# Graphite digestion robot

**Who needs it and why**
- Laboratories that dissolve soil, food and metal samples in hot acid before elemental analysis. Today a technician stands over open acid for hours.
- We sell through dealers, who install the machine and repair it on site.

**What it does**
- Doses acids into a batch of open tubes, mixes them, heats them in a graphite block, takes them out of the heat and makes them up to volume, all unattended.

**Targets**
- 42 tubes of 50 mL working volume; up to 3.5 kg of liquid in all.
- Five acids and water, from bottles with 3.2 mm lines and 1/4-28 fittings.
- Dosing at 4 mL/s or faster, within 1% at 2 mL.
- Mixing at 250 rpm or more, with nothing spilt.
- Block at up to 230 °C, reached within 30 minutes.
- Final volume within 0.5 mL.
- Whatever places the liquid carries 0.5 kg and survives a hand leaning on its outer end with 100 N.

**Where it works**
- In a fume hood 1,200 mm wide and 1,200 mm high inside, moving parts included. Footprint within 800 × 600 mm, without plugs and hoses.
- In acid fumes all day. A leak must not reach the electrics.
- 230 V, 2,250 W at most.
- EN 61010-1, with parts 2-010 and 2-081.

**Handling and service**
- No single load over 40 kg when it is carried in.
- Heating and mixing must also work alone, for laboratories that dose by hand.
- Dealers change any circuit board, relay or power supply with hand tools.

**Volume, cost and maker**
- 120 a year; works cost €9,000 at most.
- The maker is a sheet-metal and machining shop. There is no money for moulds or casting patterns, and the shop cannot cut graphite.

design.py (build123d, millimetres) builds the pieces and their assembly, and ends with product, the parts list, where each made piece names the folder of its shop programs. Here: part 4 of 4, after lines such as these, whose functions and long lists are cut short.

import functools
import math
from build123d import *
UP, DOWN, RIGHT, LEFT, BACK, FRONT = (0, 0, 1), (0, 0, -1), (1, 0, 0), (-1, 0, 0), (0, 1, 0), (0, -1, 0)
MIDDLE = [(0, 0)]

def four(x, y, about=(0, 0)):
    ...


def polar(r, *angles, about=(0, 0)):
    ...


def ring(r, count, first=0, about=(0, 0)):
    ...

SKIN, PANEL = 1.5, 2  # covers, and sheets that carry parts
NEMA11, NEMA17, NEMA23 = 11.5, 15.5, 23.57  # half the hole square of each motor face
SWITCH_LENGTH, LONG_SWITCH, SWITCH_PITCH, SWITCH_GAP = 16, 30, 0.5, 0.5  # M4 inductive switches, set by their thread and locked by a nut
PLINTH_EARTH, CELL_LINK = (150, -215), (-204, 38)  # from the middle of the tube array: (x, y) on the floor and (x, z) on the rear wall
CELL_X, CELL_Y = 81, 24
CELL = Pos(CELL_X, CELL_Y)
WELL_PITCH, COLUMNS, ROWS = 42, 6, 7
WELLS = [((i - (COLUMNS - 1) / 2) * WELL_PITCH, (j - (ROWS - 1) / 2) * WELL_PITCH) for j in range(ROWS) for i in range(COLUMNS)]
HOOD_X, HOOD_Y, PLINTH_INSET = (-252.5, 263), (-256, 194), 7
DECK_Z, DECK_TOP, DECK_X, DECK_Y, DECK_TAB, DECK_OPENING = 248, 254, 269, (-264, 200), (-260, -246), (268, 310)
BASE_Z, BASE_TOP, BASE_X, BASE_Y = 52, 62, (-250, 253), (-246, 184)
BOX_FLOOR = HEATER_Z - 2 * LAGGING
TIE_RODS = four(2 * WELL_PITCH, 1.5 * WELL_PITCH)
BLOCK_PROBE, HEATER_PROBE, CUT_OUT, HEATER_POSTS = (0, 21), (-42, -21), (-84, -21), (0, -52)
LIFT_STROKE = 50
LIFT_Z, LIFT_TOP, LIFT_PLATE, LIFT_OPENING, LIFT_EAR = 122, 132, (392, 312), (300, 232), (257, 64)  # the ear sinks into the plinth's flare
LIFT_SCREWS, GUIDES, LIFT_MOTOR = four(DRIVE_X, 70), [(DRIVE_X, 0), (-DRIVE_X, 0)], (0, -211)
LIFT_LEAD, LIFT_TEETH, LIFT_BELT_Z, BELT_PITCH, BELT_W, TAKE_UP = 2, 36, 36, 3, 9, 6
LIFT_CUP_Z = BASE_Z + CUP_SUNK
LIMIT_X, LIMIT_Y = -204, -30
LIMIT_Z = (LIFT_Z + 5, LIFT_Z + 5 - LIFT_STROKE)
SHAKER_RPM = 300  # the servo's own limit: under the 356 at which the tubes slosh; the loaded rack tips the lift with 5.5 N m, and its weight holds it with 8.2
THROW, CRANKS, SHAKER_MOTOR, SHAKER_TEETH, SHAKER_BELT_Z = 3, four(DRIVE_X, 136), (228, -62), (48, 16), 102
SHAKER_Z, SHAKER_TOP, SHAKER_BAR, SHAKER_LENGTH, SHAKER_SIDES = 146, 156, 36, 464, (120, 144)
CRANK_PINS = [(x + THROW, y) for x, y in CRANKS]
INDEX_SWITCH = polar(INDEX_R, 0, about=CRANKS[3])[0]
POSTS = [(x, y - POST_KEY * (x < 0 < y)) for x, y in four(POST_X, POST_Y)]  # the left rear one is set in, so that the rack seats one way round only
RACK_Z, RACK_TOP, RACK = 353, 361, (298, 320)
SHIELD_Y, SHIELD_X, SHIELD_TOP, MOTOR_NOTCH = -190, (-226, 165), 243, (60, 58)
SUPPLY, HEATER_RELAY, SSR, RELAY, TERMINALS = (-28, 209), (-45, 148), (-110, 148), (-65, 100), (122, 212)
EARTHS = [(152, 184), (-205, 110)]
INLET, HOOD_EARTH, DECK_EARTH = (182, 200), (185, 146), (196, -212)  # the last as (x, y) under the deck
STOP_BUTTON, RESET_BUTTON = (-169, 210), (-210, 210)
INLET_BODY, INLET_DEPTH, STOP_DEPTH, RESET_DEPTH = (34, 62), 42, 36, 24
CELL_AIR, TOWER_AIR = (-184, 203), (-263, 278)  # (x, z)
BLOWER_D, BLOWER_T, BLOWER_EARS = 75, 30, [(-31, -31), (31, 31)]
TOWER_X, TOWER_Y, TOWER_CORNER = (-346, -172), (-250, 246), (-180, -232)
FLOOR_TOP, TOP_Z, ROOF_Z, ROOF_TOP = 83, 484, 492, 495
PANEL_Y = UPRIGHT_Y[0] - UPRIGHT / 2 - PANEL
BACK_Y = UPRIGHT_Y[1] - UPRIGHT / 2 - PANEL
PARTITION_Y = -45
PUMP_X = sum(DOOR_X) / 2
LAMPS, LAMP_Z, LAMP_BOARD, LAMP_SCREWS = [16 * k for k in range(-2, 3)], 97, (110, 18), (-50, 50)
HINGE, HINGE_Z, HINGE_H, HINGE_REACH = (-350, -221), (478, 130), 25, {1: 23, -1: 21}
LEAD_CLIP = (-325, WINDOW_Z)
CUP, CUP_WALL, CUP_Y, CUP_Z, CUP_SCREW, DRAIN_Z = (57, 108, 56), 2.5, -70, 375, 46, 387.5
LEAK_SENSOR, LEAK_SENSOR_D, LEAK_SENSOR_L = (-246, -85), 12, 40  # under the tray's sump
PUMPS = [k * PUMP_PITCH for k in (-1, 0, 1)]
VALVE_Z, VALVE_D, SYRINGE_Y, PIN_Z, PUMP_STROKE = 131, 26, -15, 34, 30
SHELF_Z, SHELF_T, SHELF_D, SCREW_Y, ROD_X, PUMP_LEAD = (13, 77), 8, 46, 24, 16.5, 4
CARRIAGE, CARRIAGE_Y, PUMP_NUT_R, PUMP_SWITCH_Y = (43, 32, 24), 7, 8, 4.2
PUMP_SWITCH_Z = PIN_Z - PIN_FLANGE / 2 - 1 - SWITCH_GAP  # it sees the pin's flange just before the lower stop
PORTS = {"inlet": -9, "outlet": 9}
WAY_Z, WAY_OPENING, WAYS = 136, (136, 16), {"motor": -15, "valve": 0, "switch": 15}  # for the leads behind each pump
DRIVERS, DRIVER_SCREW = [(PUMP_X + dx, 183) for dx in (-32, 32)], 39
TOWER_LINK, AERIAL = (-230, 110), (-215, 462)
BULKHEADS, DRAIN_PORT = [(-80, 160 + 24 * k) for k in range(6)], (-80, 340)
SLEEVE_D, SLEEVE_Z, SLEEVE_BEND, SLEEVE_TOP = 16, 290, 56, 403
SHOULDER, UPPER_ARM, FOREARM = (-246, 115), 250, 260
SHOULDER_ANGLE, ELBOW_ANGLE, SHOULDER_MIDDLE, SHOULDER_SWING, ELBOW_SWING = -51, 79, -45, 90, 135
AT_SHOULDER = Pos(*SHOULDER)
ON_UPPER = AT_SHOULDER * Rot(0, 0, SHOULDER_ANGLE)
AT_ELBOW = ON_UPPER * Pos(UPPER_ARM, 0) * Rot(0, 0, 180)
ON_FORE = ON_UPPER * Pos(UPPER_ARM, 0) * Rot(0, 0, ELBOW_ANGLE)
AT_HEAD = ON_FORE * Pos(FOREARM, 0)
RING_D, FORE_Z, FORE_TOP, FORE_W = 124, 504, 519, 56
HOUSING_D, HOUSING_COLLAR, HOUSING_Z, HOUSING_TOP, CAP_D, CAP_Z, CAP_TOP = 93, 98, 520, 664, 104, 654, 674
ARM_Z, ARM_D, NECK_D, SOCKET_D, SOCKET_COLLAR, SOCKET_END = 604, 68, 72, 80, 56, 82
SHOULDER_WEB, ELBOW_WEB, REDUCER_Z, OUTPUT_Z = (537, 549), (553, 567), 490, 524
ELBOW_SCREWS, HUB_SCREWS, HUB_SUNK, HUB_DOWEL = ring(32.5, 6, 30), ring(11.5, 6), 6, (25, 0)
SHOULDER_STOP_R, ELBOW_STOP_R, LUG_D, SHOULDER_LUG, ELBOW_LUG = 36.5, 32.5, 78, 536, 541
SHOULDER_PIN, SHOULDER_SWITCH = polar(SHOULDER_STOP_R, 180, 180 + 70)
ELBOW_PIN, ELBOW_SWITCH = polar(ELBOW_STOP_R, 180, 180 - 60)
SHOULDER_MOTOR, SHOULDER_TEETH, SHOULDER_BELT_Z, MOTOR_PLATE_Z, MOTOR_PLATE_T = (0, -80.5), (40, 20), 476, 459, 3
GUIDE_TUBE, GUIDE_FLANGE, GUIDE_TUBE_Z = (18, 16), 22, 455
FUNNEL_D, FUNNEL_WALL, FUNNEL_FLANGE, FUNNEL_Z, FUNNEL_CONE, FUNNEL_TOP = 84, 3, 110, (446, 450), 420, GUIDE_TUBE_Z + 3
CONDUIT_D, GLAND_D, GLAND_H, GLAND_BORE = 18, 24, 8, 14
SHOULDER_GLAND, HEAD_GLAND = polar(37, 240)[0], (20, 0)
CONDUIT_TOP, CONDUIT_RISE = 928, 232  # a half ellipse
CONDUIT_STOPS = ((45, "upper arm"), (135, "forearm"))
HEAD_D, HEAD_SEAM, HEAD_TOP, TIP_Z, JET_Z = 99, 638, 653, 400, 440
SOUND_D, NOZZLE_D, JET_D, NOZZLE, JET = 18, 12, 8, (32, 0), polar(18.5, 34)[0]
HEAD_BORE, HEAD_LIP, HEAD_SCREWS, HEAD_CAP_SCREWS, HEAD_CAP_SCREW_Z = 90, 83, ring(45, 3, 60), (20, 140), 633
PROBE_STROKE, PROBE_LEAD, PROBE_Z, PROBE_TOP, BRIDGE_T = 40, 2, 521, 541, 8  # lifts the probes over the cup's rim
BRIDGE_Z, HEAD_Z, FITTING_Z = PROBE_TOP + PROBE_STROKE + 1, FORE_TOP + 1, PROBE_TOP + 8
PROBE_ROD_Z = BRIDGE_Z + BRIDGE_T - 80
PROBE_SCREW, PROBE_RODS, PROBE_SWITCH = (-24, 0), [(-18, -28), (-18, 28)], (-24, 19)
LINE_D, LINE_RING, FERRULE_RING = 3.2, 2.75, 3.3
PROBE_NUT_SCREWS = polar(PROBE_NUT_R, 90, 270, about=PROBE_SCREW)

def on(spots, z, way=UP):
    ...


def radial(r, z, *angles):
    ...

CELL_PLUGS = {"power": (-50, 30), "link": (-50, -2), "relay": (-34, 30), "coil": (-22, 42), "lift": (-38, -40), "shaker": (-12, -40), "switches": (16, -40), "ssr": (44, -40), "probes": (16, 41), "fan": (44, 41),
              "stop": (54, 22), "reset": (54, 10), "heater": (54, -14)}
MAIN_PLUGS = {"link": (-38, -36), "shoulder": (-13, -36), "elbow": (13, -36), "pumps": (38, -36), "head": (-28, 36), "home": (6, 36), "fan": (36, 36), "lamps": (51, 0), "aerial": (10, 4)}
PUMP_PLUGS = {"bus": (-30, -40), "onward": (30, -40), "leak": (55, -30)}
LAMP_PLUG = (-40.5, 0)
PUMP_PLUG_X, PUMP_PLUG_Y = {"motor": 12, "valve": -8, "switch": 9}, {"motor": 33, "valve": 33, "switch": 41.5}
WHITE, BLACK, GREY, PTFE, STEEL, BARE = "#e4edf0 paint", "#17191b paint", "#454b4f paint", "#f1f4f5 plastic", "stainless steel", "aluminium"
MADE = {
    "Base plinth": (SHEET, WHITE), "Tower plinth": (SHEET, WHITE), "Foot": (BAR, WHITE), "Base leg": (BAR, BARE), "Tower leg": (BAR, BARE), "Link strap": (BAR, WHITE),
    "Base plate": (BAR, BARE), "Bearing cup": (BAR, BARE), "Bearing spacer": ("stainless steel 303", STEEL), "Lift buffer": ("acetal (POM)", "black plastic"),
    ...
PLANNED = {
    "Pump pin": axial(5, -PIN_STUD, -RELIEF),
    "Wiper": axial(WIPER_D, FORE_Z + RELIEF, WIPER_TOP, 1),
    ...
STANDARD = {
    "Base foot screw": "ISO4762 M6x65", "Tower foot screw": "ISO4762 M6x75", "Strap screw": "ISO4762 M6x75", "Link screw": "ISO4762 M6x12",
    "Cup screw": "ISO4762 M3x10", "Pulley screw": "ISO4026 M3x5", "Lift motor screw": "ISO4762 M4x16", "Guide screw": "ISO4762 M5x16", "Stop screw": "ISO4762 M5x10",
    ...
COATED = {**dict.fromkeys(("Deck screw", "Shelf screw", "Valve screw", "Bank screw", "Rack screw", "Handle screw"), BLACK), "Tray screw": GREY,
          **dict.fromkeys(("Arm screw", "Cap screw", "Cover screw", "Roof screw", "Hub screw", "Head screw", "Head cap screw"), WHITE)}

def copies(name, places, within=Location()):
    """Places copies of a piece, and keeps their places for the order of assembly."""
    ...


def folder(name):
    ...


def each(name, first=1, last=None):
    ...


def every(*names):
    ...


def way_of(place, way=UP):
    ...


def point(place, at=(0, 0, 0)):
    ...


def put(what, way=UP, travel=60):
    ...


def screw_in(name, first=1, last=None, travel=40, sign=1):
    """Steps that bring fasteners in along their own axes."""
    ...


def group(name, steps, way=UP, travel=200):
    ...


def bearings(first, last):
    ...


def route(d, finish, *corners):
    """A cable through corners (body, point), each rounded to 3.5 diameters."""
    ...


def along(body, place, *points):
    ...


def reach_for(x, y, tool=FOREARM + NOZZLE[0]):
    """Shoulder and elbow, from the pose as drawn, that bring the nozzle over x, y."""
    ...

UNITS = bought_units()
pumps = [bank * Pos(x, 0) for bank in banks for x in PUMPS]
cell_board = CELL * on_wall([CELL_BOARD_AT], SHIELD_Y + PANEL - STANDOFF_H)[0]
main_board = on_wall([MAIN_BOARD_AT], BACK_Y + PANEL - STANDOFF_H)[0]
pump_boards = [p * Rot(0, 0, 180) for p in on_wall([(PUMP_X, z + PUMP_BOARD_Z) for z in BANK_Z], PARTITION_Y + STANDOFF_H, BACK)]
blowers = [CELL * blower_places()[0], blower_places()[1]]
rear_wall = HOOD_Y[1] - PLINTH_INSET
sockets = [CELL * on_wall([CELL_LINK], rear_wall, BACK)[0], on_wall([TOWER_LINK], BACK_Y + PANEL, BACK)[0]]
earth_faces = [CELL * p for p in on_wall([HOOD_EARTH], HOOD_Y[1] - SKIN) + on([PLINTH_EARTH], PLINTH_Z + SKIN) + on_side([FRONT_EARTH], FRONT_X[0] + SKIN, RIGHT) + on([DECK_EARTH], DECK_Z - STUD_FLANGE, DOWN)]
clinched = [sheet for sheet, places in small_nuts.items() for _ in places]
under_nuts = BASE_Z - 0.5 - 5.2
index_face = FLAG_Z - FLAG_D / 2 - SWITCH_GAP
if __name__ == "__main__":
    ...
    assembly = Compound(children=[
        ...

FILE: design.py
        *copies("Hub screw", on(HUB_SCREWS, FORE_Z + HUB_SUNK, DOWN), ON_FORE),  # Hub screw
        *copies("Wiper", [AT_HEAD]),  # Wiper
        *copies("Head seal", [AT_HEAD]),  # Head seal
        *copies("Probe rod", on(PROBE_RODS, PROBE_ROD_Z), AT_HEAD),  # Probe rod
        *copies("Probe bridge", [AT_HEAD]),  # Probe bridge
        *copies("Probe motor", on([PROBE_SCREW], BRIDGE_Z + BRIDGE_T, DOWN), AT_HEAD),  # Probe motor
        *copies("Probe screw shaft", on([PROBE_SCREW], BRIDGE_Z + BRIDGE_T, DOWN), AT_HEAD),  # Probe screw shaft
        *copies("Probe motor screw", on(four(NEMA11, NEMA11, PROBE_SCREW), BRIDGE_Z, DOWN), AT_HEAD),  # Probe motor screw
        *copies("Probe nut", on([PROBE_SCREW], PROBE_TOP), AT_HEAD),  # Probe nut
        *copies("Probe nut screw", on(PROBE_NUT_SCREWS, PROBE_Z + 3, DOWN), AT_HEAD),  # Probe nut screw
        *copies("Switch", on([PROBE_SWITCH], BRIDGE_Z + 0.3, DOWN), AT_HEAD),  # Switch
        *copies("Probe carriage", [AT_HEAD]),  # Probe carriage
        *copies("Probe target", on([PROBE_SWITCH], PROBE_TOP - 8), AT_HEAD),  # Probe target
        *copies("Level sensor", on(MIDDLE, PROBE_Z + 9), AT_HEAD),  # Level sensor
        *copies("Sound tube", [AT_HEAD]),  # Sound tube
        *copies("Nozzle", on([NOZZLE], 0), AT_HEAD),  # Nozzle
        *copies("Water jet", on([JET], 0), AT_HEAD),  # Water jet
        *copies("Line fitting", on([NOZZLE], FITTING_Z), AT_HEAD),  # Line fitting
        *copies("Jet fitting", on([JET], FITTING_Z), AT_HEAD),  # Jet fitting
        *copies("Head cover", [AT_HEAD]),  # Head cover
        *copies("Head screw", on(HEAD_SCREWS, FORE_Z, DOWN), AT_HEAD),  # Head screw
        *copies("Head cap", [AT_HEAD]),  # Head cap
        *copies("Head cap screw", radial(HEAD_D / 2, HEAD_CAP_SCREW_Z, *HEAD_CAP_SCREWS), AT_HEAD),  # Head cap screw
    ])

    # ------------------------------------------------------------ what moves

    SIX = range(1, len(pumps) + 1)
    cell = lambda at, z: point(CELL, (*at, z))

    bodies = {
        "frame": ["Base plate-1"],
        "lift plate": every("Lift plate", "Lift nut", "Nut screw", "Ball bushing", "Bushing screw", "Shaker motor", "Shaker motor screw", "Shaker belt")
        + ["Bearing cup-5", "Switch-3", "Switch nut-3", *each("Cup screw", 13), *each("Bearing outer", 9, 13)],
        **{f"lift screw {k}": [f"{name}-{k}" for name in ("Lift screw", "Lift pulley", "Pulley screw", "Bearing spacer", "Bearing inner")] + [f"Bearing inner-{k + 4}"] for k in range(1, 5)},
        "lift rotor": ["Lift rotor-1", "Lift pulley-5", "Pulley screw-5"],
        "crank": every("Drive crank", "Crank pulley", "Counterweight", "Weight screw") + ["Pulley screw-6", "Bearing spacer-5", "Crank screw-1", *each("Bearing inner", 9, 10), "Bearing inner-14"],
        **{f"idler {k}": [f"Idler crank-{k}", f"Crank screw-{k + 1}", f"Crank screw-{k + 4}", f"Bearing inner-{k + 10}", f"Bearing inner-{k + 14}"] + ["Index flag-1"] * (k == 3) for k in range(1, 4)},
        "shaker rotor": ["Shaker rotor-1", "Shaker pulley-1", "Pulley screw-7"],
        "rack": every("Shaker frame", "Post", "Post screw", "Carrier", "Guide plate", "Rack plate", "Rack leg", "Rack screw", "Handle", "Handle screw", "Tube") + each("Bearing outer", 14),
        **{f"collar {k}": [f"Collar-{k}"] for k in range(1, 5)},
        "door": every("Door", "Pane", "Striker", "Lead clip", "Lamp post", "Lamp board", "Upper hinge wing", "Lower hinge wing") + each("Hinge screw", 5) + each("Board screw", 17) + each("Small clinch nut", 1, 4),
        **{f"plunger {k}": [f"{name}-{k}" for name in ("Pump carriage", "Pump nut", "Pump pin", "Plunger", "Thumb screw")] + each("Pump nut screw", 2 * k - 1, 2 * k) for k in SIX},
        **{f"pump screw {k}": [f"Pump screw shaft-{k}"] for k in SIX},
        **{f"valve {k}": [f"Valve plug-{k}"] for k in SIX},
        "upper arm": every("Shoulder housing", "Shoulder bearing inner", "Shoulder circular spline", "Spline screw", "Shoulder pin", "Guide tube", "Joint seal", "Arm socket", "Arm tube", "Arm screw",
                           "Shoulder cap", "Elbow cap", "Cap screw", "Elbow housing", "Elbow motor", "Elbow motor screw", "Elbow circular spline", "Elbow bearing outer", "Elbow screw")
        + every("Stop sleeve", "Elbow stop screw", "Long switch") + ["Gland-1", "Switch-10", "Switch nut-10", "Switch nut-12"],
        "shoulder input": ["Shoulder wave generator-1", "Input pulley-1", "Pulley screw-8"],
        "shoulder rotor": ["Shoulder rotor-1", "Shoulder pulley-1", "Pulley screw-9"],
        "forearm": every("Forearm", "Elbow hub", "Elbow bearing inner", "Elbow flexspline", "Hub dowel", "Hub screw", "Wiper", "Head seal", "Probe rod", "Probe bridge", "Probe motor", "Probe motor screw",
                         "Head cover", "Head screw", "Head cap", "Head cap screw") + ["Gland-2", "Switch-11", "Switch nut-11"],
        "elbow rotor": ["Elbow rotor-1", "Elbow wave generator-1"],
        "probes": every("Probe carriage", "Probe nut", "Probe nut screw", "Probe target", "Level sensor", "Sound tube", "Nozzle", "Water jet", "Line fitting", "Jet fitting"),
        "probe screw": ["Probe screw shaft-1"],
    }

    def joint(name, kind, on_body, moves, at, axis=UP, **more):
        return {"name": name, "type": kind, "on": on_body, "moves": moves, "at": at, "axis": list(axis), **more}

    def spin(name, on_body, at):
        return joint(name, "hinge", on_body, name, at)

    def geared(follows, drive, ratio, *between):
        return {"follows": follows, "drive": drive, "ratio": ratio, "between": list(between), "unit": True}

    def belted(follows, drive, belt_copy, *between):
        return {"follows": follows, "drive": drive, "between": list(between), "belt": belt_copy}

    def driven(name, piece, rotor_copy, rated, peak, speed, k=1):
        return {"joint": name, "by": [f"{piece}-{k}", f"{rotor_copy}-{k}"], "rated": rated, "peak": peak, "speed": speed, "brake": False}

    joints = [
        joint("shoulder", "hinge", "frame", "upper arm", point(AT_SHOULDER, (0, 0, REDUCER_Z + 14)), range=[SHOULDER_MIDDLE + s * SHOULDER_SWING - SHOULDER_ANGLE for s in (-1, 1)]),
        # Past -85 degrees from straight the probes can meet the tower, so the controller narrows this range by the shoulder's angle; the full range is given
        joint("elbow", "hinge", "upper arm", "forearm", point(AT_ELBOW, (0, 0, OUTPUT_Z + 8)), range=[s * ELBOW_SWING - ELBOW_ANGLE for s in (-1, 1)]),
        joint("probe", "slide", "forearm", "probes", point(AT_HEAD, (*PROBE_RODS[0], PROBE_Z + 10)), range=[-1, PROBE_STROKE + 1]),
        joint("lift", "slide", "frame", "lift plate", cell(GUIDES[0], LIFT_TOP), range=[-LIFT_STROKE, 1]),
        joint("shake", "hinge", "lift plate", "crank", cell(CRANKS[0], LIFT_Z)),
        joint("orbit", "hinge", "crank", "rack", cell(CRANK_PINS[0], SHAKER_Z + 3)),
        *[spin(f"idler {k}", "lift plate", cell(CRANKS[k], LIFT_TOP - 3)) for k in range(1, 4)],
        *[joint(f"collar {k + 1}", "slide", "rack", f"collar {k + 1}", cell(at, DECK_TOP + 4), range=[-1, LIFT_STROKE]) for k, at in enumerate(POSTS)],
        *[spin(f"lift screw {k + 1}", "frame", cell(at, LIFT_CUP_Z)) for k, at in enumerate(LIFT_SCREWS)],
        spin("lift rotor", "frame", cell(LIFT_MOTOR, BASE_TOP + 20)),
        spin("shaker rotor", "lift plate", cell(SHAKER_MOTOR, LIFT_TOP + 20)),
        spin("shoulder input", "frame", point(AT_SHOULDER, (0, 0, REDUCER_Z + 3))),
        spin("shoulder rotor", "frame", point(AT_SHOULDER, (*SHOULDER_MOTOR, MOTOR_PLATE_Z - 20))),
        spin("elbow rotor", "upper arm", point(AT_ELBOW, (0, 0, ELBOW_WEB[1] + 20))),
        spin("probe screw", "forearm", point(AT_HEAD, (*PROBE_SCREW, BRIDGE_Z + 20))),
        *[joint(f"plunger {k}", "slide", "frame", f"plunger {k}", point(p, (0, SCREW_Y, PIN_Z)), range=[-1, PUMP_STROKE + 1]) for k, p in zip(SIX, pumps)],
        *[spin(f"pump screw {k}", "frame", point(p, (0, SCREW_Y, SHELF_Z[1] + 25))) for k, p in zip(SIX, pumps)],
        *[joint(f"valve {k}", "hinge", "frame", f"valve {k}", point(p, (0, SYRINGE_Y, VALVE_Z)), FRONT, range=[0, 90]) for k, p in zip(SIX, pumps)],
        # Shut, the magnetic catch holds it; open, it swings freely and has no stop but its hinges
        joint("door", "hinge", "frame", "door", [*HINGE, HINGE_Z[0]], DOWN, range=[0, 110], holds_by="hand"),
    ]

    couples = [
        geared("shoulder input", "shoulder", 51, "Shoulder wave generator-1", "Shoulder circular spline-1"),
        belted("shoulder rotor", "shoulder input", "Shoulder belt-1", "Shoulder pulley-1", "Input pulley-1"),
        geared("elbow rotor", "elbow", -50, "Elbow wave generator-1", "Elbow flexspline-1"),
        geared("probe screw", "probe", -360 / PROBE_LEAD, "Probe screw shaft-1", "Probe nut-1"),
        *[geared(f"lift screw {k}", "lift", -360 / LIFT_LEAD, f"Lift screw-{k}", f"Lift nut-{k}") for k in range(1, 5)],
        belted("lift rotor", "lift screw 1", "Lift belt-1", "Lift pulley-5", "Lift pulley-1"),
        belted("shaker rotor", "shake", "Shaker belt-1", "Shaker pulley-1", "Crank pulley-1"),
        *[geared(f"pump screw {k}", f"plunger {k}", -360 / PUMP_LEAD, f"Pump screw shaft-{k}", f"Pump nut-{k}") for k in SIX],
    ]

    def joined(how, copies_, hosts):
        hosts = [hosts] * len(copies_) if isinstance(hosts, str) else hosts
        return [[a, b, how] for a, b in zip(copies_, hosts)]

    joins = [
        *joined("press", each("Bearing outer"), ["Base plate-1"] * 4 + each("Bearing cup", 1, 4) + ["Lift plate-1", "Bearing cup-5"] + ["Lift plate-1"] * 3 + ["Shaker frame-1"] * 4),
        *joined("press", each("Bearing inner"), each("Lift screw") * 2 + ["Drive crank-1"] * 2 + each("Idler crank") + every("Drive crank", "Idler crank")),
        *joined("press", each("Standoff"), ["Shield-1"] * 4 + ["Tower back-1"] * 4 + ["Partition-1"] * 8),
        *joined("press", each("Clinch nut"), "Shield-1"),
        *joined("press", each("Small clinch nut"), [f"{sheet}-1" for sheet in clinched]),
        *joined("press", each("Index flag"), "Idler crank-3"),
        *joined("press", each("Pump rod"), ["Pump shelf-2"] * 6 + ["Pump shelf-4"] * 6),
        *joined("press", ["Shoulder pin-1", "Guide tube-1", *each("Joint seal", 1, 3)], "Shoulder housing-1"),
        *joined("press", each("Joint seal", 4), "Elbow housing-1"),
        *joined("press", each("Hub dowel"), "Elbow hub-1"),
        *joined("press", each("Probe rod"), "Forearm-1"),
        *joined("press", each("Probe rod"), "Probe bridge-1"),
        *joined("press", every("Gland", "Probe target", "Earth stud"), ["Shoulder cap-1", "Head cap-1", "Probe carriage-1", "Hood-1", "Base plinth-1", "Front panel-1"]),
        *joined("press", each("Panel pin"), "Hood-1"),
        *joined("press", each("Post rim"), "Deck-1"),
        *joined("weld", each("Deck stud"), "Deck-1"),  # capacitor discharge, which leaves no mark on the other face
        *joined("weld", every("Air spigot", "Drip hood"), ["Hood-1", "Tower back-1", "Hood-1"]),  # TIG fillets
        *joined("glue", each("Air duct"), "Air spigot-1"),  # silicone
        *joined("weld", each("Arm socket"), ["Shoulder housing-1", "Elbow housing-1"]),  # TIG fillets, dressed
        *joined("weld", each("Drain barb"), "Waste cup-1"),  # hot gas
        *joined("glue", each("Arm socket"), "Arm tube-1"),  # retaining compound takes up the play; the screws clock it
        *joined("glue", each("Elbow wave generator"), "Elbow rotor-1"),  # retaining compound in the coupling's hub
        *joined("glue", each("Pad"), every("Foot", "Link strap", "Link strap")),  # a pad under each end of a strap
        *joined("glue", every("Pane", "Striker", "Lamp post"), "Door-1"),  # silicone under the pane; the others are self-adhesive
        *joined("glue", each("Way seal"), "Partition-1"),
        *joined("glue", each("Lead clip"), "Pane-1"),
        *joined("glue", each("Splash strip"), "Right side-1"),  # bedded in silicone
        *joined("rests", each("Leak tray"), "Tower floor-1"),
        *joined("rests", each("Brim lagging"), "Heating block-1"),
        *joined("rests", ["Carrier-1"] * 4, each("Post")),
        *joined("rests", each("Tube"), "Rack plate-1"),
    ]

    # ------------------------------------------------------------ order of assembly

    def wound(name):
        # A belt is laid on slack and tensioned by sliding its motor
        return {"put": each(name), "in_place": "wound"}

    def with_nuts(sheet, *welded):
        first = clinched.index(sheet)
        return [put(sheet), *welded, *screw_in("Small clinch nut", first + 1, first + clinched.count(sheet))]

    def set_switches(first, last, way, travel=60):
        return [put(each(name, first, last), way, travel) for name in ("Switch", "Switch nut")]

    def earth_lug(k):
        return [put(f"{name}-{k}", way_of(earth_faces[k - 1])) for name in ("Earth lug", "Earth nut")]

    def earth_stud(k):
        return [put(f"Earth stud-{k}", way_of(earth_faces[k - 1], DOWN)), *earth_lug(k)]

    def board_steps(name, k, first, last, way):
        return [*screw_in("Standoff", first, last, sign=-1), put(f"{name}-{k}", way), *screw_in("Board screw", first, last)]

    def pump_bank(b):
        """Three pumps on their shelves and plate; b is 0 for the lower bank."""
        of = lambda name, each_pump=1: each(name, 3 * each_pump * b + 1, 3 * each_pump * (b + 1))
        share = lambda name, count: screw_in(name, count * b + 1, count * (b + 1))
        plate = [put(f"Pump plate-{b + 1}"), put(of("Valve") + of("Valve plug"), BACK), *share("Valve screw", 6)]
        steps = [put(f"Pump shelf-{2 * b + 2}"), put(of("Pump motor") + of("Pump screw shaft") + of("Pump nut"), UP, 90), *share("Pump motor screw", 12), put(of("Pump rod", 2), DOWN, 90),
                 put(of("Pump carriage"), DOWN), *share("Pump nut screw", 6), put(f"Pump shelf-{2 * b + 1}", DOWN), *set_switches(4 + 3 * b, 6 + 3 * b, DOWN),
                 *share("Pump pin", 3), *group(f"pump plate {b + 1}", plate, FRONT, 90), *share("Shelf screw", 8),
                 {"put": of("Syringe barrel") + of("Syringe cap") + of("Plunger"), "path": [[0, 0, -7], [0, -40, 0]]}, *share("Thumb screw", 3)]
        return [*group(f"pump bank {b + 1}", steps, FRONT, 100), *share("Bank screw", 4)]

    def underside(plinth, fittings, legs, screws, first):
        return [put(legs, DOWN), *group(plinth.lower(), [put(plinth), *fittings], DOWN, 90), put(each("Foot", first, first + 3), DOWN), *screw_in(screws, travel=90), put(each("Pad", first, first + 3), DOWN)]

    arm_way = way_of(ON_UPPER, RIGHT)

    lift_unit = [
        put("Lift plate"), put(bearings(9, 9), DOWN), put(bearings(10, 10), DOWN), put("Bearing cup-5", DOWN), *screw_in("Cup screw", 13), put(bearings(11, 13)),
        put("Ball bushing", DOWN), *screw_in("Bushing screw"), put("Switch-3", DOWN), put("Switch nut-3"), put(every("Shaker motor", "Shaker rotor")), *screw_in("Shaker motor screw"),
        put(every("Drive crank", "Idler crank"), UP, 80), *screw_in("Crank screw", 5), put("Index flag", RIGHT, 20), put("Counterweight"), *screw_in("Weight screw"), put("Bearing spacer-5", DOWN),
        put(every("Crank pulley", "Shaker pulley"), DOWN), *screw_in("Pulley screw", 6, 7, 20), wound("Shaker belt"),
        *group("shaker frame", [put("Shaker frame"), put(bearings(14, 17), DOWN), put("Post"), *screw_in("Post screw")], UP, 90), *screw_in("Crank screw", 1, 4),
    ]
    heater_unit = [
        put("Heating block"), put("Tie rod", DOWN), put("Heater", DOWN, 170), put(every("Block probe", "Heater probe", "Cut-out"), DOWN), put("Ceramic spacer", DOWN, 150),
        put("Inner lagging", DOWN, 220), put("Outer lagging", DOWN, 220), put("Heater box", DOWN, 220), put("Pedestal leg", DOWN, 130), put("Block seal"), put("Brim lagging"),
    ]
    shield = [*with_nuts("Shield"), *screw_in("Clinch nut"), *screw_in("Standoff", 1, 4, sign=-1)]
    hood = [
        *with_nuts("Hood", put(["Air spigot-1", "Drip hood-1"], BACK)), put("Panel pin", LEFT), *earth_stud(1), put("Inlet", BACK), *screw_in("Inlet screw"),
        put(every("Stop button", "Reset button"), RIGHT), put(["Button nut-1", "Socket nut-3"], LEFT),
    ]
    deck = [put("Deck"), put("Deck stud", DOWN), put("Post rim"), *earth_lug(4)]
    # The electrics go in, and are wired, through the open front of the finished machine; they come out the same way
    electrics = [
        put(every("Digestion board", "Supply", "Solid-state relay", "Safety relay", "Heater relay", "Terminal block") + ["Blower-1", *each("Earth lug", 5)], FRONT, 100),
        *screw_in("Board screw", 1, 4, 100), *screw_in("Unit screw", travel=100), *screw_in("Blower screw", 1, 2, 100), *screw_in("Earth screw", travel=100),
        {"group": "front panel", "steps": [put("Front panel"), *earth_stud(3)]}, {"put": ["@front panel"], "path": [[6, 0, 0], [0, -60, 0]]}, *screw_in("Cover screw", 1, 2),
    ]
    back = [
        *with_nuts("Tower back", put("Air spigot-2", BACK)), *board_steps("Main board", 1, 5, 8, FRONT), put(each("Arm driver") + ["Blower-2"], FRONT), *screw_in("Driver screw"), *screw_in("Blower screw", 3),
        put(["Aerial-1", "Link socket-2"], BACK), put(["Aerial nut-1", "Socket nut-2"], FRONT),
    ]
    partition = [*with_nuts("Partition"), *board_steps("Pump board", 1, 9, 12, BACK), *board_steps("Pump board", 2, 13, 16, BACK), *[put(seal, FRONT) for seal in each("Way seal")],
                 put(["Grommet-1", "Sleeve grommet-1"], FRONT)]
    shoulder_gear = [
        put("Shoulder ring"), put(every("Shoulder flexspline", "Shoulder bearing outer", "Shoulder bearing inner", "Shoulder circular spline", "Shoulder wave generator"), DOWN),
        *screw_in("Flange screw"), put("Input pulley", DOWN), *screw_in("Pulley screw", 8, 8),
    ]
    shoulder_motor = [put("Motor plate"), put(every("Shoulder motor", "Shoulder rotor"), DOWN), *screw_in("Shoulder motor screw"), put("Shoulder pulley"), *screw_in("Pulley screw", 9)]
    shoulder_tee = [
        put("Shoulder housing"), put("Arm socket-1", arm_way), put("Shoulder pin", DOWN), put("Guide tube", UP, 220), *[put(seal, DOWN, 90) for seal in each("Joint seal", 1, 3)], *set_switches(10, 10, UP, 140),
    ]
    probe_slide = [
        put("Probe bridge"), put(every("Probe motor", "Probe screw shaft", "Probe nut"), UP, 90), *screw_in("Probe motor screw"), *set_switches(11, 11, UP), put("Probe rod", DOWN),
        *group("probe carriage", [put("Probe carriage"), put("Probe target")], DOWN), *screw_in("Probe nut screw"), put("Level sensor", UP, 110),
    ]
    forearm = [
        put("Forearm"), put("Wiper", DOWN), put("Head seal"), *group("probe slide", probe_slide, UP, 60), put(every("Sound tube", "Nozzle", "Water jet"), DOWN),
        put(every("Line fitting", "Jet fitting")), put("Head cover", UP, 130), *screw_in("Head screw"),
        *group("head cap", [put("Head cap"), put("Gland-2")], UP, 60), *screw_in("Head cap screw"),
        *group("hub", [put("Elbow hub"), put("Hub dowel")], UP, 60),
    ]
    elbow = [
        put("Elbow housing"), put("Arm socket-2", [-v for v in arm_way]), put(every("Elbow motor", "Elbow rotor"), UP, 140), *screw_in("Elbow motor screw", travel=60),
        put(every("Elbow circular spline", "Elbow bearing outer", "Elbow bearing inner", "Elbow flexspline", "Elbow wave generator"), DOWN), *screw_in("Elbow screw", travel=60),
        put("Stop sleeve", DOWN), *screw_in("Elbow stop screw", travel=60), put("Long switch", UP, 140), put("Switch nut-12", UP, 140),
        *[put(seal, DOWN) for seal in each("Joint seal", 4)], *group("forearm", forearm, DOWN, 60), *screw_in("Hub screw"), put("Elbow cap"), *screw_in("Cap screw", 3),
    ]
    door = [*with_nuts("Door"), put(every("Pane", "Striker", "Lamp post"), BACK), put(every("Lamp board", "Lead clip"), BACK), *screw_in("Board screw", 17)]
    right_side = [put("Right side"), put("Splash strip", RIGHT), *group("cup", [put("Waste cup"), put("Drain barb", LEFT)], RIGHT, 60), *screw_in("Waste cup screw")]
    left_side = [*with_nuts("Left side"), put(every("Bulkhead", "Drain port"), LEFT), put("Bulkhead nut", RIGHT)]
    # The pump banks are plugged in while the left side is still open; the lines and the drain hose go on to its unions through the wet hatch
    tower = [
        put("Tower floor"), put("Upright"), *screw_in("Upright screw", 1, 4), *group("back", back, UP, 420), *screw_in("Panel screw", 1, 6), *group("partition", partition, UP, 420), *screw_in("Floor screw"),
        put("Leak sensor", DOWN), put("Sensor nut", DOWN), *underside("Tower plinth", [], "Tower leg", "Tower foot screw", 5), put("Link strap", DOWN), *screw_in("Strap screw", travel=90), put(each("Pad", 9), DOWN),
        *group("top plate", [put("Top plate"), put(every("Motor post", "Funnel post"), DOWN), *screw_in("Post top screw")], UP, 60), *screw_in("Upright screw", 5), *screw_in("Partition screw"), put("Roof"), *screw_in("Roof screw"),
        *group("shoulder gear", shoulder_gear, UP, 60), *screw_in("Ring screw"), {"group": "shoulder motor", "steps": shoulder_motor},
        *[{"put": what, "path": [[0, 0, -110], [-200, 0, 0]]} for what in (["@shoulder motor"], each("Motor post screw"))], wound("Shoulder belt"),
        *[{"put": each(name), "path": [[0, 0, -drop], [-200, 0, 0]]} for name, drop in (("Funnel", 30), ("Funnel screw", 70))],
        *group("pump panel", [*with_nuts("Pump panel"), put("Grommet-2", FRONT)], FRONT, 60), *group("right side", right_side, RIGHT, 60), *screw_in("Front screw", 4), *screw_in("Catch"), *screw_in("Panel screw", 10),
        *pump_bank(0), *pump_bank(1), put("Drip tray", FRONT), *screw_in("Tray screw"), *group("left side", left_side, LEFT, 60), *screw_in("Front screw", 1, 3), *screw_in("Panel screw", 7, 9),
        *group("door", door, FRONT, 60), put(every("Upper hinge leaf", "Upper hinge wing", "Lower hinge leaf", "Lower hinge wing"), LEFT), *screw_in("Hinge screw"),
        put(every("Wet cover", "Dry cover"), LEFT), *screw_in("Cover screw", 3), put("Leak tray", LEFT, 190),
    ]
    rack = [put("Rack plate"), put("Handle"), *screw_in("Handle screw"), put("Rack leg", DOWN), put("Carrier", DOWN), put("Guide plate", DOWN), *screw_in("Rack screw", travel=60), put("Tube", UP, 160)]
    order = [
        put("Base plate"), put(bearings(1, 4), DOWN), put(bearings(5, 8), DOWN), put(each("Bearing cup", 1, 4), DOWN), *screw_in("Cup screw", 1, 12), put(every("Lift screw", "Lift nut")),
        put(every("Lift motor", "Lift rotor")), *screw_in("Lift motor screw"), put(each("Bearing spacer", 1, 4), DOWN), put("Lift pulley", DOWN), *screw_in("Pulley screw", 1, 5, 20), wound("Lift belt"),
        put("Guide shaft"), *screw_in("Guide screw"), put("Lift buffer", UP, 100), put("Limit bracket"), *screw_in("Bracket screw", 1, 2), *set_switches(1, 2, LEFT),
        *group("shield", shield), *screw_in("Bracket screw", 3), *group("lift", lift_unit), *screw_in("Nut screw"), put("Stop washer"), *screw_in("Stop screw"),
        *group("heater", heater_unit, UP, 300), put("Wave washer", DOWN), put("Tie nut", DOWN), put("Block lug", DOWN), put("Lock nut", DOWN),
        put("Pillar", UP, 200), *underside("Base plinth", [*earth_stud(2), put("Link socket-1", BACK), put("Socket nut-1", FRONT)], "Base leg", "Base foot screw", 1),
        *group("hood", hood, UP, 280), put("Air duct", BACK, 420),
        *group("tower", tower, LEFT, 180), *screw_in("Link screw", travel=250),
        {"group": "deck", "steps": deck}, {"put": ["@deck"], "path": [[0, 0, 2], [5, 0, 0], [0, 0, 80], [0, -500, 0]]}, *screw_in("Deck screw"), *electrics,
        put("Collar", UP, 80), {"group": "rack", "steps": rack}, {"put": ["@rack"], "path": [[0, 0, 20], [0, -450, 0]]},
        *group("shoulder", shoulder_tee, UP, 110), *screw_in("Spline screw", travel=140), put("Arm tube", arm_way), *screw_in("Arm screw", 1, 2, 20),
        *group("elbow", elbow, arm_way, 60), *screw_in("Arm screw", 3, 4, 20), *group("shoulder cap", [put("Shoulder cap"), put("Gland-1")], UP, 60), *screw_in("Cap screw", 1, 2),
    ]

    # ------------------------------------------------------------ lines and cables but for the conduit

    LINE, SHEATH, LIVE, NEUTRAL, PE = "clear", "black rubber", "#6b3f22 plastic", "#2456a8 plastic", "#8fae2a plastic"
    tower_way = lambda *points: along("frame", Location(), *points)
    cell_way = lambda *points: along("frame", CELL, *points)
    plug = lambda place, at, out, body="frame": along(body, place, (*at, 1.6), (*at, out))

    def through_shoulder(at, high, low=GUIDE_TUBE_Z - 14):
        """Up the guide tube, in which the bundle is free to twist."""
        return along("upper arm", ON_UPPER, (*at, low), (*at, SHOULDER_WEB[1]), (*at, high))

    def over_funnel(angle, low, at, high):
        """Up beside the funnel, over its rim, down in a drip loop, and up the guide tube."""
        outside, inside = (polar(r, angle)[0] for r in (FUNNEL_FLANGE / 2 + 10, FUNNEL_D / 2 - FUNNEL_WALL - 5))
        crest, dip = FUNNEL_TOP + 11, FUNNEL_CONE + 6
        return along("frame", AT_SHOULDER, (*outside, low), (*outside, crest), (*inside, crest), (*inside, dip)) + through_shoulder(at, high, dip)

    def sleeve(at=(0, 0)):
        """From the wet bay through the partition, and up on to the funnel's neck: a leak inside or above it runs back to the tray. at is the place in it."""
        (x, y), ends = at, [(PARTITION_Y - 12, SLEEVE_Z), (SHOULDER[1] - SLEEVE_BEND, SLEEVE_Z), (SHOULDER[1], SLEEVE_Z + SLEEVE_BEND), (SHOULDER[1], SLEEVE_TOP)]
        return [["frame", [round(v, 2) for v in (SHOULDER[0] + x, ahead + y * way[2], z - y * way[1])], list(way)] for (ahead, z), way in zip(ends, (BACK, BACK, UP, UP))]

    def arch(at=(0, 0)):
        """From the shoulder's gland over to the head's; at is the place in the conduit."""
        start, end = Vector(*point(ON_UPPER, (*SHOULDER_GLAND, CAP_TOP))), Vector(*point(AT_HEAD, (*HEAD_GLAND, HEAD_TOP)))
        span, up = Vector(end.X - start.X, end.Y - start.Y), Vector(UP)
        ahead, crown, stops = span.normalized(), Vector(start.X, start.Y, CONDUIT_TOP - CONDUIT_RISE) + span / 2, []
        for angle, body in CONDUIT_STOPS:
            c, s = math.cos(math.radians(angle)), math.sin(math.radians(angle))
            stops.append((body, crown - span * (c / 2) + up * (s * CONDUIT_RISE), (span * (s / 2) + up * (c * CONDUIT_RISE)).normalized()))
        side = up.cross(ahead)
        return [[body, [round(v, 2) for v in p + side * at[0] + way.cross(side) * at[1]], [round(v, 4) for v in way]] for body, p, way in [("upper arm", start, up), *stops, ("forearm", end, -up)]]

    def to_head(d, finish, source, in_conduit, *in_head):
        """A line or cable from the shoulder's housing, through the conduit, down into the head."""
        over = arch(in_conduit)
        (x0, y0, _), (x1, y1, _) = over[0][1], over[-1][1]
        rise = route(d, finish, *source, ("upper arm", (x0, y0, CAP_Z - 15)), ("upper arm", (x0, y0, HOUSING_TOP)))
        fall = route(d, finish, ("forearm", (x1, y1, HEAD_SEAM + 8)), ("forearm", (x1, y1, HEAD_SEAM - 4)), *in_head)
        return {**rise, "through": rise["through"] + over + fall["through"]}

    def pump_cables(k, pump):
        """Leads of motor, valve and home switch to the bank's board, the line from the bottle, and the line to the head. Each hangs in a loop that lets the bank come out by 100."""
        x, board_place, wall = PUMPS[k % 3], pump_boards[k // 3], PARTITION_Y - PANEL_Y
        at = lambda *points: along("frame", pump, *points)
        loop = lambda dx, top, low: [(dx, 80, top), (dx, 80, low), (dx, 110, low)]
        lead = lambda name, d, *start: route(d, SHEATH, *at(*start, (WAYS[name], 110, WAY_Z), (WAYS[name], wall + 40, WAY_Z)), *plug(board_place, (PUMP_PLUG_X[name] - x, PUMP_PLUG_Y[name]), 32)[::-1])
        inlet_x, outlet_x, (y, z), low = PUMP_X + x + PORTS["inlet"], PUMP_X + x + PORTS["outlet"], BULKHEADS[k], (110, 190)[k // 3]
        in_sleeve = sleeve(polar(3.4, 60 * k - 20)[0])
        (mouth_x, _, mouth_z), dip = in_sleeve[0][1], (190, 240)[k // 3] + 4 * (k % 3)
        to_sleeve = route(LINE_D, LINE, *at((PORTS["outlet"], 62, WAY_Z), (PORTS["outlet"], 98, WAY_Z)), *tower_way((outlet_x, -120, dip), (outlet_x, -92, dip), (mouth_x, -92, mouth_z), (mouth_x, PARTITION_Y - 16, mouth_z)))
        # The fittings grip the lines at the probes; they slide in the conduit, and a loose turn in the shoulder's housing takes up the probes' stroke
        turn = [(*polar(24, 60 * i - 50, about=(-6, 0))[0], ARM_Z - 22 + 4 * i + 3.4 * k) for i in range(5)]
        entry, tip, end = (ring(FERRULE_RING, 5, about=NOZZLE)[k], ring(LINE_RING, 5, about=NOZZLE)[k], TIP_Z) if k < 5 else (JET, JET, JET_Z)
        onward = to_head(LINE_D, LINE, through_shoulder(polar(6.2, (50, 90, 130, 230, 270, 310)[k])[0], SHOULDER_WEB[1] + 16) + along("upper arm", ON_UPPER, *turn), ring(4.2, 6)[k],
                         *along("probes", AT_HEAD, (*entry, FITTING_Z + 18), (*entry, FITTING_Z + 3), (*tip, FITTING_Z - 3), (*tip, end)))
        return [
            lead("motor", 3, (WAYS["motor"], SCREW_Y + 21, 108), *loop(WAYS["motor"], 108, 40)),
            lead("valve", 3.5, (WAYS["valve"], 52, WAY_Z), *loop(WAYS["valve"], WAY_Z, 60)),
            lead("switch", 3, (0, PUMP_SWITCH_Y, PUMP_SWITCH_Z - SWITCH_LENGTH), (0, PUMP_SWITCH_Y, -3), (WAYS["switch"], 110, -3)),
            route(LINE_D, LINE, *at((PORTS["inlet"], 62, WAY_Z), (PORTS["inlet"], 92, WAY_Z)), *tower_way((inlet_x, -126, low), (inlet_x, y, low), (TOWER_X[0] + 36, y, z), (TOWER_X[0] + 12, y, z))),
            {**onward, "through": to_sleeve["through"] + in_sleeve + onward["through"]},
        ]

    def under_plate(d, finish, start, *spots, end):
        """Down through a window of the base plate, along under it, and up again."""
        return route(d, finish, *start, *cell_way(*[(*p, BASE_Z - 5) for p in spots]), *end)

    def shaker_lead():
        """Tied to the hood's right wall, it hangs from there to the motor's back in a free loop that takes up the lift's stroke, clear of screws, guide and posts."""
        (x, y), wall, (near, far), low = SHAKER_MOTOR, HOOD_X[1] - 5, (-5, 85), 160
        tied = route(4, SHEATH, *cell_plug("shaker", 52), *cell_way((170, -248, 110), (170, -240, 218), (170, far, 218), (wall, far, 218), (wall, far, low - LIFT_STROKE / 2)))
        riding = route(4, SHEATH, *along("lift plate", CELL, (x, near, low), (x, near, 175), (x, y + 28.5, 175)))
        return {**tied, "through": tied["through"] + riding["through"]}

    def terminal(at, depth, dx, dz, out):
        return cell_way((at[0] + dx, SHIELD_Y - depth, at[1] + dz), (at[0] + dx, SHIELD_Y - out, at[1] + dz))

    cell_plug = lambda name, out, dx=0: plug(cell_board, (CELL_PLUGS[name][0] + dx, CELL_PLUGS[name][1]), out)
    main_plug = lambda name, out, dx=0: plug(main_board, (MAIN_PLUGS[name][0] + dx, MAIN_PLUGS[name][1]), out)
    hanging = lambda at, dx=0: cell_way((at[0] + dx, at[1], BOX_FLOOR - 5))
    driver = lambda k, dz, out: tower_way((DRIVERS[k][0], BACK_Y - 21, DRIVERS[k][1] + dz), (DRIVERS[k][0], BACK_Y - out, DRIVERS[k][1] + dz))
    in_head = lambda *points: along("forearm", AT_HEAD, *[(x, y, BRIDGE_Z + BRIDGE_T + z) for x, y, z in points])
    over_motor = lambda x, y: in_head((x, -14, 21), (x, -24, 21), (x, -24, 41), (x, y, 41))
    lug = lambda k, at, out: along("frame", earth_faces[k - 1], (*at, out), (*at, 0.8))
    cores, twin = list(enumerate((LIVE, NEUTRAL, PE), -1)), ((-1, "red plastic"), (1, "black plastic"))

    # Mains, 230 V 10 A (10.7 A at 253 V): inlet (16 A; filter, two-pole switch with breaker) > terminal block > supply.
    #   Earth goes to the own studs of hood, shield, plinth, deck and front panel, on to heater and block, and to the 24 V minus; the leads of deck and panel are long enough to lift them off.
    # Heater, 230 V 8.7 A: terminal block > heater relay (both poles) > solid-state relay > cut-out > heater, in glass-braided wire. The cut-out sits on the block, 20 K over its highest setting.
    # 24 V 10 A from the supply to the digestion board. Logic, sensors and both blowers hang on V24 (fuse 2 A), which stays on; each board makes its own 3.3 V.
    # The drives' rail VM passes two contacts of the safety relay in series, then a fuse for each branch: link 6.3 A, shaker 3 A, lift 2 A; in the tower, shoulder, elbow and probe 2 A each, pumps 3 A.
    # Stop: V24 > stop button > reset button, bridged by the safety relay's third contact > its coil; the button's second contact breaks the heater relay's coil as well.
    #   Letting the stop button out starts nothing. The reset button charges VM through 15 ohms; the controller then lets the relays pull in, if the break contact shows that none is welded.
    #   It reads the coil's feed and VM, ends the run when they fall, and homes every axis before the next.
    # Digestion board: lift motor (DRV8825, 1.5 A of its 2.2, in the blower's stream), shaker servo (24 V 2.5 A; step, direction, ready), two limit switches and the index switch,
    #   two Pt100 probes, solid-state relay, blower; 24 V 6 A and RS-485 to the tower by the link cable. A unit sold alone has its operating panel on that socket, fed by V24.
    #   No two of this board's plugs are alike, and on every board each RS-485 plug has a TVS array at its pins.
    #   The servo holds the crank at the flag, and the lift sinks only while it is there. Its driver is limited to 900 rpm, which is 300 at the rack.
    # Main board: shoulder and elbow drivers (24 V 1.5 A each; step, direction, enable; no pump doses without both ready lines; motor and encoder in one cable), their home switches,
    #   head cable (probe motor by A4988 0.6 A, its switch, level sensor's pulse), lamps, blower, aerial, and the pump bus (24 V 3 A, V24, RS-485).
    #   Head cable and home leads are threaded bare through the glands and the guide tube, and then take their screw-terminal plugs.
    # Each pump board: three pump motors (A4988, 1 A), three valves (A4988, 0.3 A) with their index switches, three home switches; a valve is homed before its plunger.
    #   The lower one reads the leak sensor, which conducts while the tray is dry: a leak or a broken lead stops both banks, with their valves shut to the head.
    # No axis has a brake: the arm's are upright, the lift screws lock themselves (3.3 degrees), and the detent of their motors holds probes and plungers.
    # Fixed runs are tied to adhesive mounts, which aren't drawn, and each earth stud is drawn with one lug for all its wires
    cables = [
        {"d": CONDUIT_D, "finish": "#1b1d1f rubber", "through": arch()},
        {"d": SLEEVE_D, "finish": PTFE, "through": sleeve()},
        *[c for k, pump in enumerate(pumps) for c in pump_cables(k, pump)],
        # arm
        # The head's cable ends on the side of the probe motor, away from the rising level sensor; the leads of switch and sensor go on from there over the motor
        to_head(4.5, SHEATH, main_plug("head", 30) + tower_way((-291, 190, 360)) + over_funnel(120, 360, (-2.4, 0), ARM_Z - 25), (0, 0),
                *in_head((20, 0, 36), (14, -29, 12), (PROBE_SCREW[0], -29, 12), (PROBE_SCREW[0], -14, 12))),
        route(3, SHEATH, *over_motor(PROBE_SCREW[0], PROBE_SWITCH[1]), *in_head((*PROBE_SWITCH, 0.3 + SWITCH_LENGTH - BRIDGE_T))),
        route(3, SHEATH, *over_motor(PROBE_SCREW[0] + 8, 28), *in_head((PROBE_SCREW[0] + 8, 30, 18), (4, 34, 18)), *along("probes", AT_HEAD, (2, 18, PROBE_Z + 66), (0, 0, PROBE_Z + 66), (0, 0, PROBE_Z + 55))),
        route(5, SHEATH, *driver(1, -18, 56), *over_funnel(70, 215, (2.4, 0), ARM_Z), *along("upper arm", ON_UPPER, (UPPER_ARM - 21, 0, ARM_Z))),
        route(3, SHEATH, *main_plug("home", 26, 3), *tower_way((-252, 194, 380)), *over_funnel(85, 380, (6.4, 0), ARM_Z - 8),
              *along("upper arm", AT_ELBOW, (45, 10, ARM_Z - 8), (24, 28, ARM_Z - 14), (*ELBOW_SWITCH, ARM_Z - 14), (*ELBOW_SWITCH, ELBOW_LUG + SWITCH_GAP + LONG_SWITCH))),
        route(3, SHEATH, *main_plug("home", 24, -3), *tower_way((-270, 196, 380)), *over_funnel(100, 380, (-6.4, 0), ARM_Z - 30),
              *along("upper arm", ON_UPPER, (*SHOULDER_SWITCH, ARM_Z - 30), (*SHOULDER_SWITCH, SHOULDER_LUG + SWITCH_GAP + SWITCH_LENGTH))),
        route(5, SHEATH, *driver(0, -18, 70), *along("frame", AT_SHOULDER, *[(x, SHOULDER_MOTOR[1], z) for x, z in ((-42, 200), (-42, MOTOR_PLATE_Z - 58), (-20, MOTOR_PLATE_Z - 58))])),
        # tower
        *[route(4, SHEATH, *main_plug(name, 32), *driver(k, 22, 40)[::-1]) for k, name in enumerate(("shoulder", "elbow"))],
        route(7, SHEATH, *tower_way((TOWER_LINK[0], BACK_Y - 10, TOWER_LINK[1]), (TOWER_LINK[0], 178, TOWER_LINK[1]), (-312, 178, 140)), *main_plug("link", 46)[::-1]),
        route(5, SHEATH, *main_plug("pumps", 38), *tower_way((-204, 186, 143)), *plug(pump_boards[0], PUMP_PLUGS["bus"], 60)[::-1]),
        route(5, SHEATH, *plug(pump_boards[0], PUMP_PLUGS["onward"], 44), *tower_way((-286, PARTITION_Y + 52, 300)), *plug(pump_boards[1], PUMP_PLUGS["bus"], 44)[::-1]),
        *[route(1.5, core, *main_plug("fan", 22, 2 * k), *along("frame", blowers[1], *[(0, 2 * k - 20, z) for z in (BLOWER_T + 8, BLOWER_T)])) for k, core in twin],
        route(3, SHEATH, *tower_way((*LEAK_SENSOR, FLOOR_TOP - 0.3 - LEAK_SENSOR_L), (*LEAK_SENSOR, 28), (-300, 0, 28), (-300, 0, 120)), *plug(pump_boards[0], PUMP_PLUGS["leak"], 34)[::-1]),
        route(1.2, SHEATH, *main_plug("aerial", 14), *tower_way((AERIAL[0], BACK_Y - 22, AERIAL[1]), (AERIAL[0], BACK_Y - 7, AERIAL[1]))),
        route(3, SHEATH, *main_plug("lamps", 35), *tower_way((-194, 160, 375), (-194, 160, LAMP_Z), (PUMP_X, PARTITION_Y + 40, LAMP_Z), (PUMP_X, -231, LAMP_Z), (-337, -226, LAMP_Z - 5), (-337, -224, 130), (-337, -224, 340)),
              *along("door", Location(), (LEAD_CLIP[0], -242.5, 340), (LEAD_CLIP[0], -242.5, 250), (-337, -240, 190), (-337, -236, LAMP_Z), (PUMP_X + LAMP_PLUG[0], -236.5, LAMP_Z))),
        route(8, "clear", *tower_way((TOWER_X[1] - 13, CUP_Y, DRAIN_Z), (-218, CUP_Y, DRAIN_Z), (TOWER_X[0] + 56, *DRAIN_PORT), (TOWER_X[0] + 18, *DRAIN_PORT))),
        route(7, SHEATH, *along("frame", sockets[1], (0, 0, 2), (0, 0, 50)), *along("frame", sockets[0], (0, 0, 64), (0, 0, 2))),
        # mains
        *[route(3, core, *cell_way(*[(INLET[0] + 7 * k, y, INLET[1]) for y in (HOOD_Y[1] + SKIN - INLET_DEPTH, SHIELD_Y - 34 + 4 * k)]), *terminal(TERMINALS, 16, 12 * k, 6, 34 - 4 * k)[::-1]) for k, core in cores],
        *[route(2.5, core, *terminal(TERMINALS, 16, 12 * k, 0, 44 + 3 * k), *terminal(SUPPLY, 31, 90, 14 + 8 * k, 44 + 3 * k)[::-1]) for k, core in cores],
        route(3, PE, *cell_way((HOOD_EARTH[0] + 4.4, HOOD_Y[1] - 24, INLET[1] - INLET_BODY[1] / 2)), *lug(1, (4.4, 0), 24 - SKIN)),
        route(2.5, PE, *terminal(SUPPLY, 31, 84, 22, 40), *terminal(SUPPLY, 31, 62, -14, 40)[::-1]),
        route(3, PE, *terminal(TERMINALS, 16, 12, -6, 28), *terminal(EARTHS[0], 0.8, -4, 0, 28)[::-1]),
        *[route(3, core, *terminal(TERMINALS, 16, 12 * k, -6, 58 + 4 * k), *terminal(HEATER_RELAY, 30, 12 * k, 14, 58 + 4 * k)[::-1]) for k, core in cores[:2]],
        route(3, LIVE, *terminal(HEATER_RELAY, 30, -12, -8, 42), *terminal(SSR, 24, 10, 14, 42)[::-1]),
        under_plate(3, LIVE, terminal(SSR, 24, -10, 14, 38), (SSR[0] - 10, -224), (-56, -150), (-56, CUT_OUT[1]), end=cell_way((-56, CUT_OUT[1], 126), (CUT_OUT[0] - 2, CUT_OUT[1], 126)) + hanging(CUT_OUT, -2)),
        route(3, LIVE, *hanging(CUT_OUT, 2), *cell_way((CUT_OUT[0] + 2, CUT_OUT[1], 138), (HEATER_POSTS[0] - 6, HEATER_POSTS[1], 138)), *hanging(HEATER_POSTS, -6)),
        under_plate(3, NEUTRAL, terminal(HEATER_RELAY, 30, 0, -14, 42) + cell_way((-106, -230, 120)), (-106, -224), (HEATER_POSTS[0] + 6, HEATER_POSTS[1]), end=hanging(HEATER_POSTS, 6)),
        under_plate(3, PE, terminal(EARTHS[0], 0.8, 4, 0, 14) + cell_way((178, -204, 178)), (178, -204), (66, -140), (0, HEATER_POSTS[1] + 7), end=hanging((0, HEATER_POSTS[1] + 7))),
        route(3, PE, *terminal(EARTHS[0], 0.8, 3, -3, 20), *cell_way((184, -210, 174), (184, -210, 42)), *lug(2, (4.4, 0), 22)),
        route(3, PE, *terminal(EARTHS[0], 0.8, 3, 3, 26), *cell_way((190, -216, 182), (190, -216, under_nuts), (TIE_RODS[0][0], -170, under_nuts), (TIE_RODS[0][0], -110, under_nuts),
                                                                   (TIE_RODS[0][0], TIE_RODS[0][1] - 6.4, under_nuts - 0.4))),
        route(3, PE, *terminal(EARTHS[0], 0.8, 0, 4, 44), *cell_way((196, -234, 186), (196, -234, 96), (216, -216, 96), (216, -216, 226)), *lug(4, (4.4, 0), 21)),
        route(3, PE, *terminal(EARTHS[1], 0.8, 4, 0, 24), *cell_way((-140, -214, 100), (-140, -240, 100), (-226, -240, 100)), *lug(3, (0, 4.4), 22)),
        # 24 V in the digestion unit
        route(5, SHEATH, *terminal(SUPPLY, 31, 70, -20, 49), *cell_plug("power", 43)[::-1]),
        route(5, SHEATH, *cell_plug("relay", 53), *terminal(RELAY, 30, -10, 10, 59)[::-1]),
        route(4, SHEATH, *cell_plug("coil", 48), *terminal(RELAY, 30, 10, 10, 54)[::-1]),
        route(3, SHEATH, *cell_plug("heater", 40), *terminal(HEATER_RELAY, 30, 12, 0, 46)[::-1]),
        route(3, SHEATH, *cell_plug("ssr", 44), *cell_way((20, SHIELD_Y - 50, 124)), *terminal(SSR, 24, 0, -12, 50)[::-1]),
        *[route(4, SHEATH, *cell_plug(name, out), *cell_way((206, SHIELD_Y - 6 - out, at[1]), *[(x, *at) for x in (206, HOOD_X[1] - depth)]))
          for name, out, at, depth in (("stop", 32, STOP_BUTTON, STOP_DEPTH), ("reset", 48, RESET_BUTTON, RESET_DEPTH))],
        route(4, SHEATH, *cell_plug("lift", 30), *cell_way((40, -226, 138), (*LIFT_MOTOR, 138), (*LIFT_MOTOR, BASE_TOP + 56))),
        shaker_lead(),
        under_plate(3, SHEATH, cell_plug("switches", 20, 6), (119, -216), (100, -140), (-20, -140),
                    end=along("lift plate", CELL, (-20, -125, 98), (-100, -130, 98), (*INDEX_SWITCH, 98), (*INDEX_SWITCH, index_face - SWITCH_LENGTH))),
        *[under_plate(3, SHEATH, cell_plug("switches", 22 + 3 * k, -6 * k), (113 - 6 * k, -218 - 3 * k), (104, -160 + 3 * k), (-230 - 3 * k, -160 + 3 * k), (-230 - 3 * k, 20),
                      end=cell_way((-230 - 3 * k, 20, z), (-232, LIMIT_Y, z), (-LIFT_PLATE[0] / 2 - SWITCH_GAP - SWITCH_LENGTH, LIMIT_Y, z))) for k, z in enumerate(LIMIT_Z)],
        *[under_plate(3, "stainless steel", cell_plug("probes", 28, 10 * k - 5), (70 + 4 * k, -224), (52 + 4 * k, -100), at, end=hanging(at)) for k, at in enumerate((HEATER_PROBE, BLOCK_PROBE))],
        under_plate(7, SHEATH, cell_plug("link", 30), (58, -226), (40, -150), (40, 110), (CELL_LINK[0], 110), end=cell_way(*[(CELL_LINK[0], y, CELL_LINK[1]) for y in (155, rear_wall - 12)])),
        *[route(1.5, core, *cell_plug("fan", 32, k), *cell_way((100, SHIELD_Y - 38, 174 + k), (-130, SHIELD_Y - 38, 174 + k)), *terminal(CELL_AIR, BLOWER_T, 20, 2 * k, 38)[::-1]) for k, core in twin],
    ]

    purge = reach_for(TOWER_X[1] + CUP[0] / 2 + (NOZZLE[0] + SOUND_D / 2 - NOZZLE_D / 2) / 2, CUP_Y - 25)  # the three probes stand in the middle of the cup's width
    first_tube, last_tube = (reach_for(CELL_X + x, CELL_Y + y) for x, y in (WELLS[0], WELLS[COLUMNS - 1]))
    product = {
        "name": "HGD-10 graphite digestion robot",
        "yearly": 120,
        "pieces": {
            **{name: {"folder": folder(name), "material": material, "finish": finish, **({"threads": PLANNED[name]} if name in PLANNED else {}), **({"flexible": True} if name in ("Joint seal", "Head seal") else {})}
               for name, (material, finish) in MADE.items()},
            **{name: {"bought": size + " A2" * size.startswith(("ISO4", "ISO7", "ISO10", "ROD")), "finish": COATED.get(name, STEEL)} for name, size in STANDARD.items()},
            **UNITS,
        },
        "bodies": bodies,
        "joins": joins,
        "joints": joints,
        "couples": couples,
        "loops": [{"between": [f"idler {k}", "rack"], "at": cell(CRANK_PINS[k], SHAKER_Z + 3), "axis": list(UP)} for k in range(1, 4)],
        "followers": [{"joint": f"collar {k}", "between": [f"Collar-{k}", "Deck-1"], "toward": -1} for k in range(1, 5)],

        "stops": [
            {"joint": "lift", "at": -LIFT_STROKE, "between": ["Ball bushing-1", "Lift buffer-1"]},
            {"joint": "lift", "at": 1, "between": ["Ball bushing-1", "Stop washer-1"]},
            {"joint": "probe", "at": -1, "between": ["Probe carriage-1", "Head seal-1"]},
            {"joint": "probe", "at": PROBE_STROKE + 1, "between": ["Probe carriage-1", "Probe bridge-1"]},
            *[{"joint": f"plunger {k}", "at": at, "between": [f"Pump carriage-{k}", f"Pump shelf-{2 * (k > 3) + shelf}"]} for k in SIX for at, shelf in ((-1, 1), (PUMP_STROKE + 1, 2))],
            {"joint": "door", "at": 0, "between": ["Striker-1", "Catch-1"]},
        ],
        # Holding torque x ratio x efficiency: shoulder 0.4 x 102 x 0.65 = 26 N m, elbow 13 N m, probe 85 N, lift 700 N, plunger 155 N after its guide's friction.
        # The drivers limit the current to the peaks below.
        "drives": [
            driven("shoulder", "Shoulder motor", "Shoulder rotor", 5, 15, 75),
            driven("elbow", "Elbow motor", "Elbow rotor", 3, 10, 90),
            driven("probe", "Probe motor", "Probe screw shaft", 30, 50, 20),
            driven("lift", "Lift motor", "Lift rotor", 250, 600, 10),
            driven("shake", "Shaker motor", "Shaker rotor", 0.5, 1.5, 6 * SHAKER_RPM),
            *[driven(f"plunger {k}", "Pump motor", "Pump screw shaft", 100, 150, 60, k) for k in SIX],
            *[driven(f"valve {k}", "Valve", "Valve plug", 0.3, 0.5, 240, k) for k in SIX],
        ],
        "tools": [{"on": "Nozzle-1", "at": point(AT_HEAD, (*NOZZLE, TIP_Z)), "payload_kg": 0.5}, {"on": "Rack plate-1", "at": cell((0, 0), RACK_TOP), "payload_kg": 3.5}],
        "cables": cables,
        "order": order,
        "show": [
            {"move": {"probe": PROBE_STROKE, "valve 4": 90, "valve 5": 90, "valve 6": 90}, "seconds": 0.6},
            {"move": purge, "seconds": 1.1},
            {"move": {"probe": PROBE_STROKE / 2, "plunger 4": PUMP_STROKE}, "seconds": 0.5},
            {"move": {"probe": PROBE_STROKE}, "seconds": 0.3},
            {"move": first_tube, "seconds": 0.7},
            {"move": {"probe": 0, "plunger 5": PUMP_STROKE}, "seconds": 0.6},
            {"move": last_tube, "seconds": 0.8},
            {"move": {"plunger 6": PUMP_STROKE}, "seconds": 0.5},
            {"move": {"shake": 1080}, "seconds": 1, "steady": True},
            {"move": {"lift": -LIFT_STROKE, "shoulder": 0, "elbow": 0}, "seconds": 1.2},
        ],
        "carries": [{"on": ["Rack plate-1"], "newtons": 35}],  # 42 tubes of acid
        "spec": {
            "grams": 45000,
            "volts": 230, "watts": 2250, "hot": {"Heater-1": 250, "Heater probe-1": 250, "Heating block-1": 230},
            "loads": [{"on": "Pump pin-1", "newtons": 150, "way": list(DOWN), "at": point(pumps[0], (0, SYRINGE_Y + 3, PIN_Z))},
                      {"on": "Forearm-1", "newtons": 100, "way": list(DOWN), "at": point(AT_HEAD, (0, 0, FORE_TOP))}],
            "flows": [{"of": "water", "bar": 0, "in": [TOWER_X[1] + CUP[0] / 2, CUP_Y, CUP_Z + CUP[2] - 5], "out": [TOWER_X[1] - 13, CUP_Y, DRAIN_Z], "bore": 3}],
        },
    }
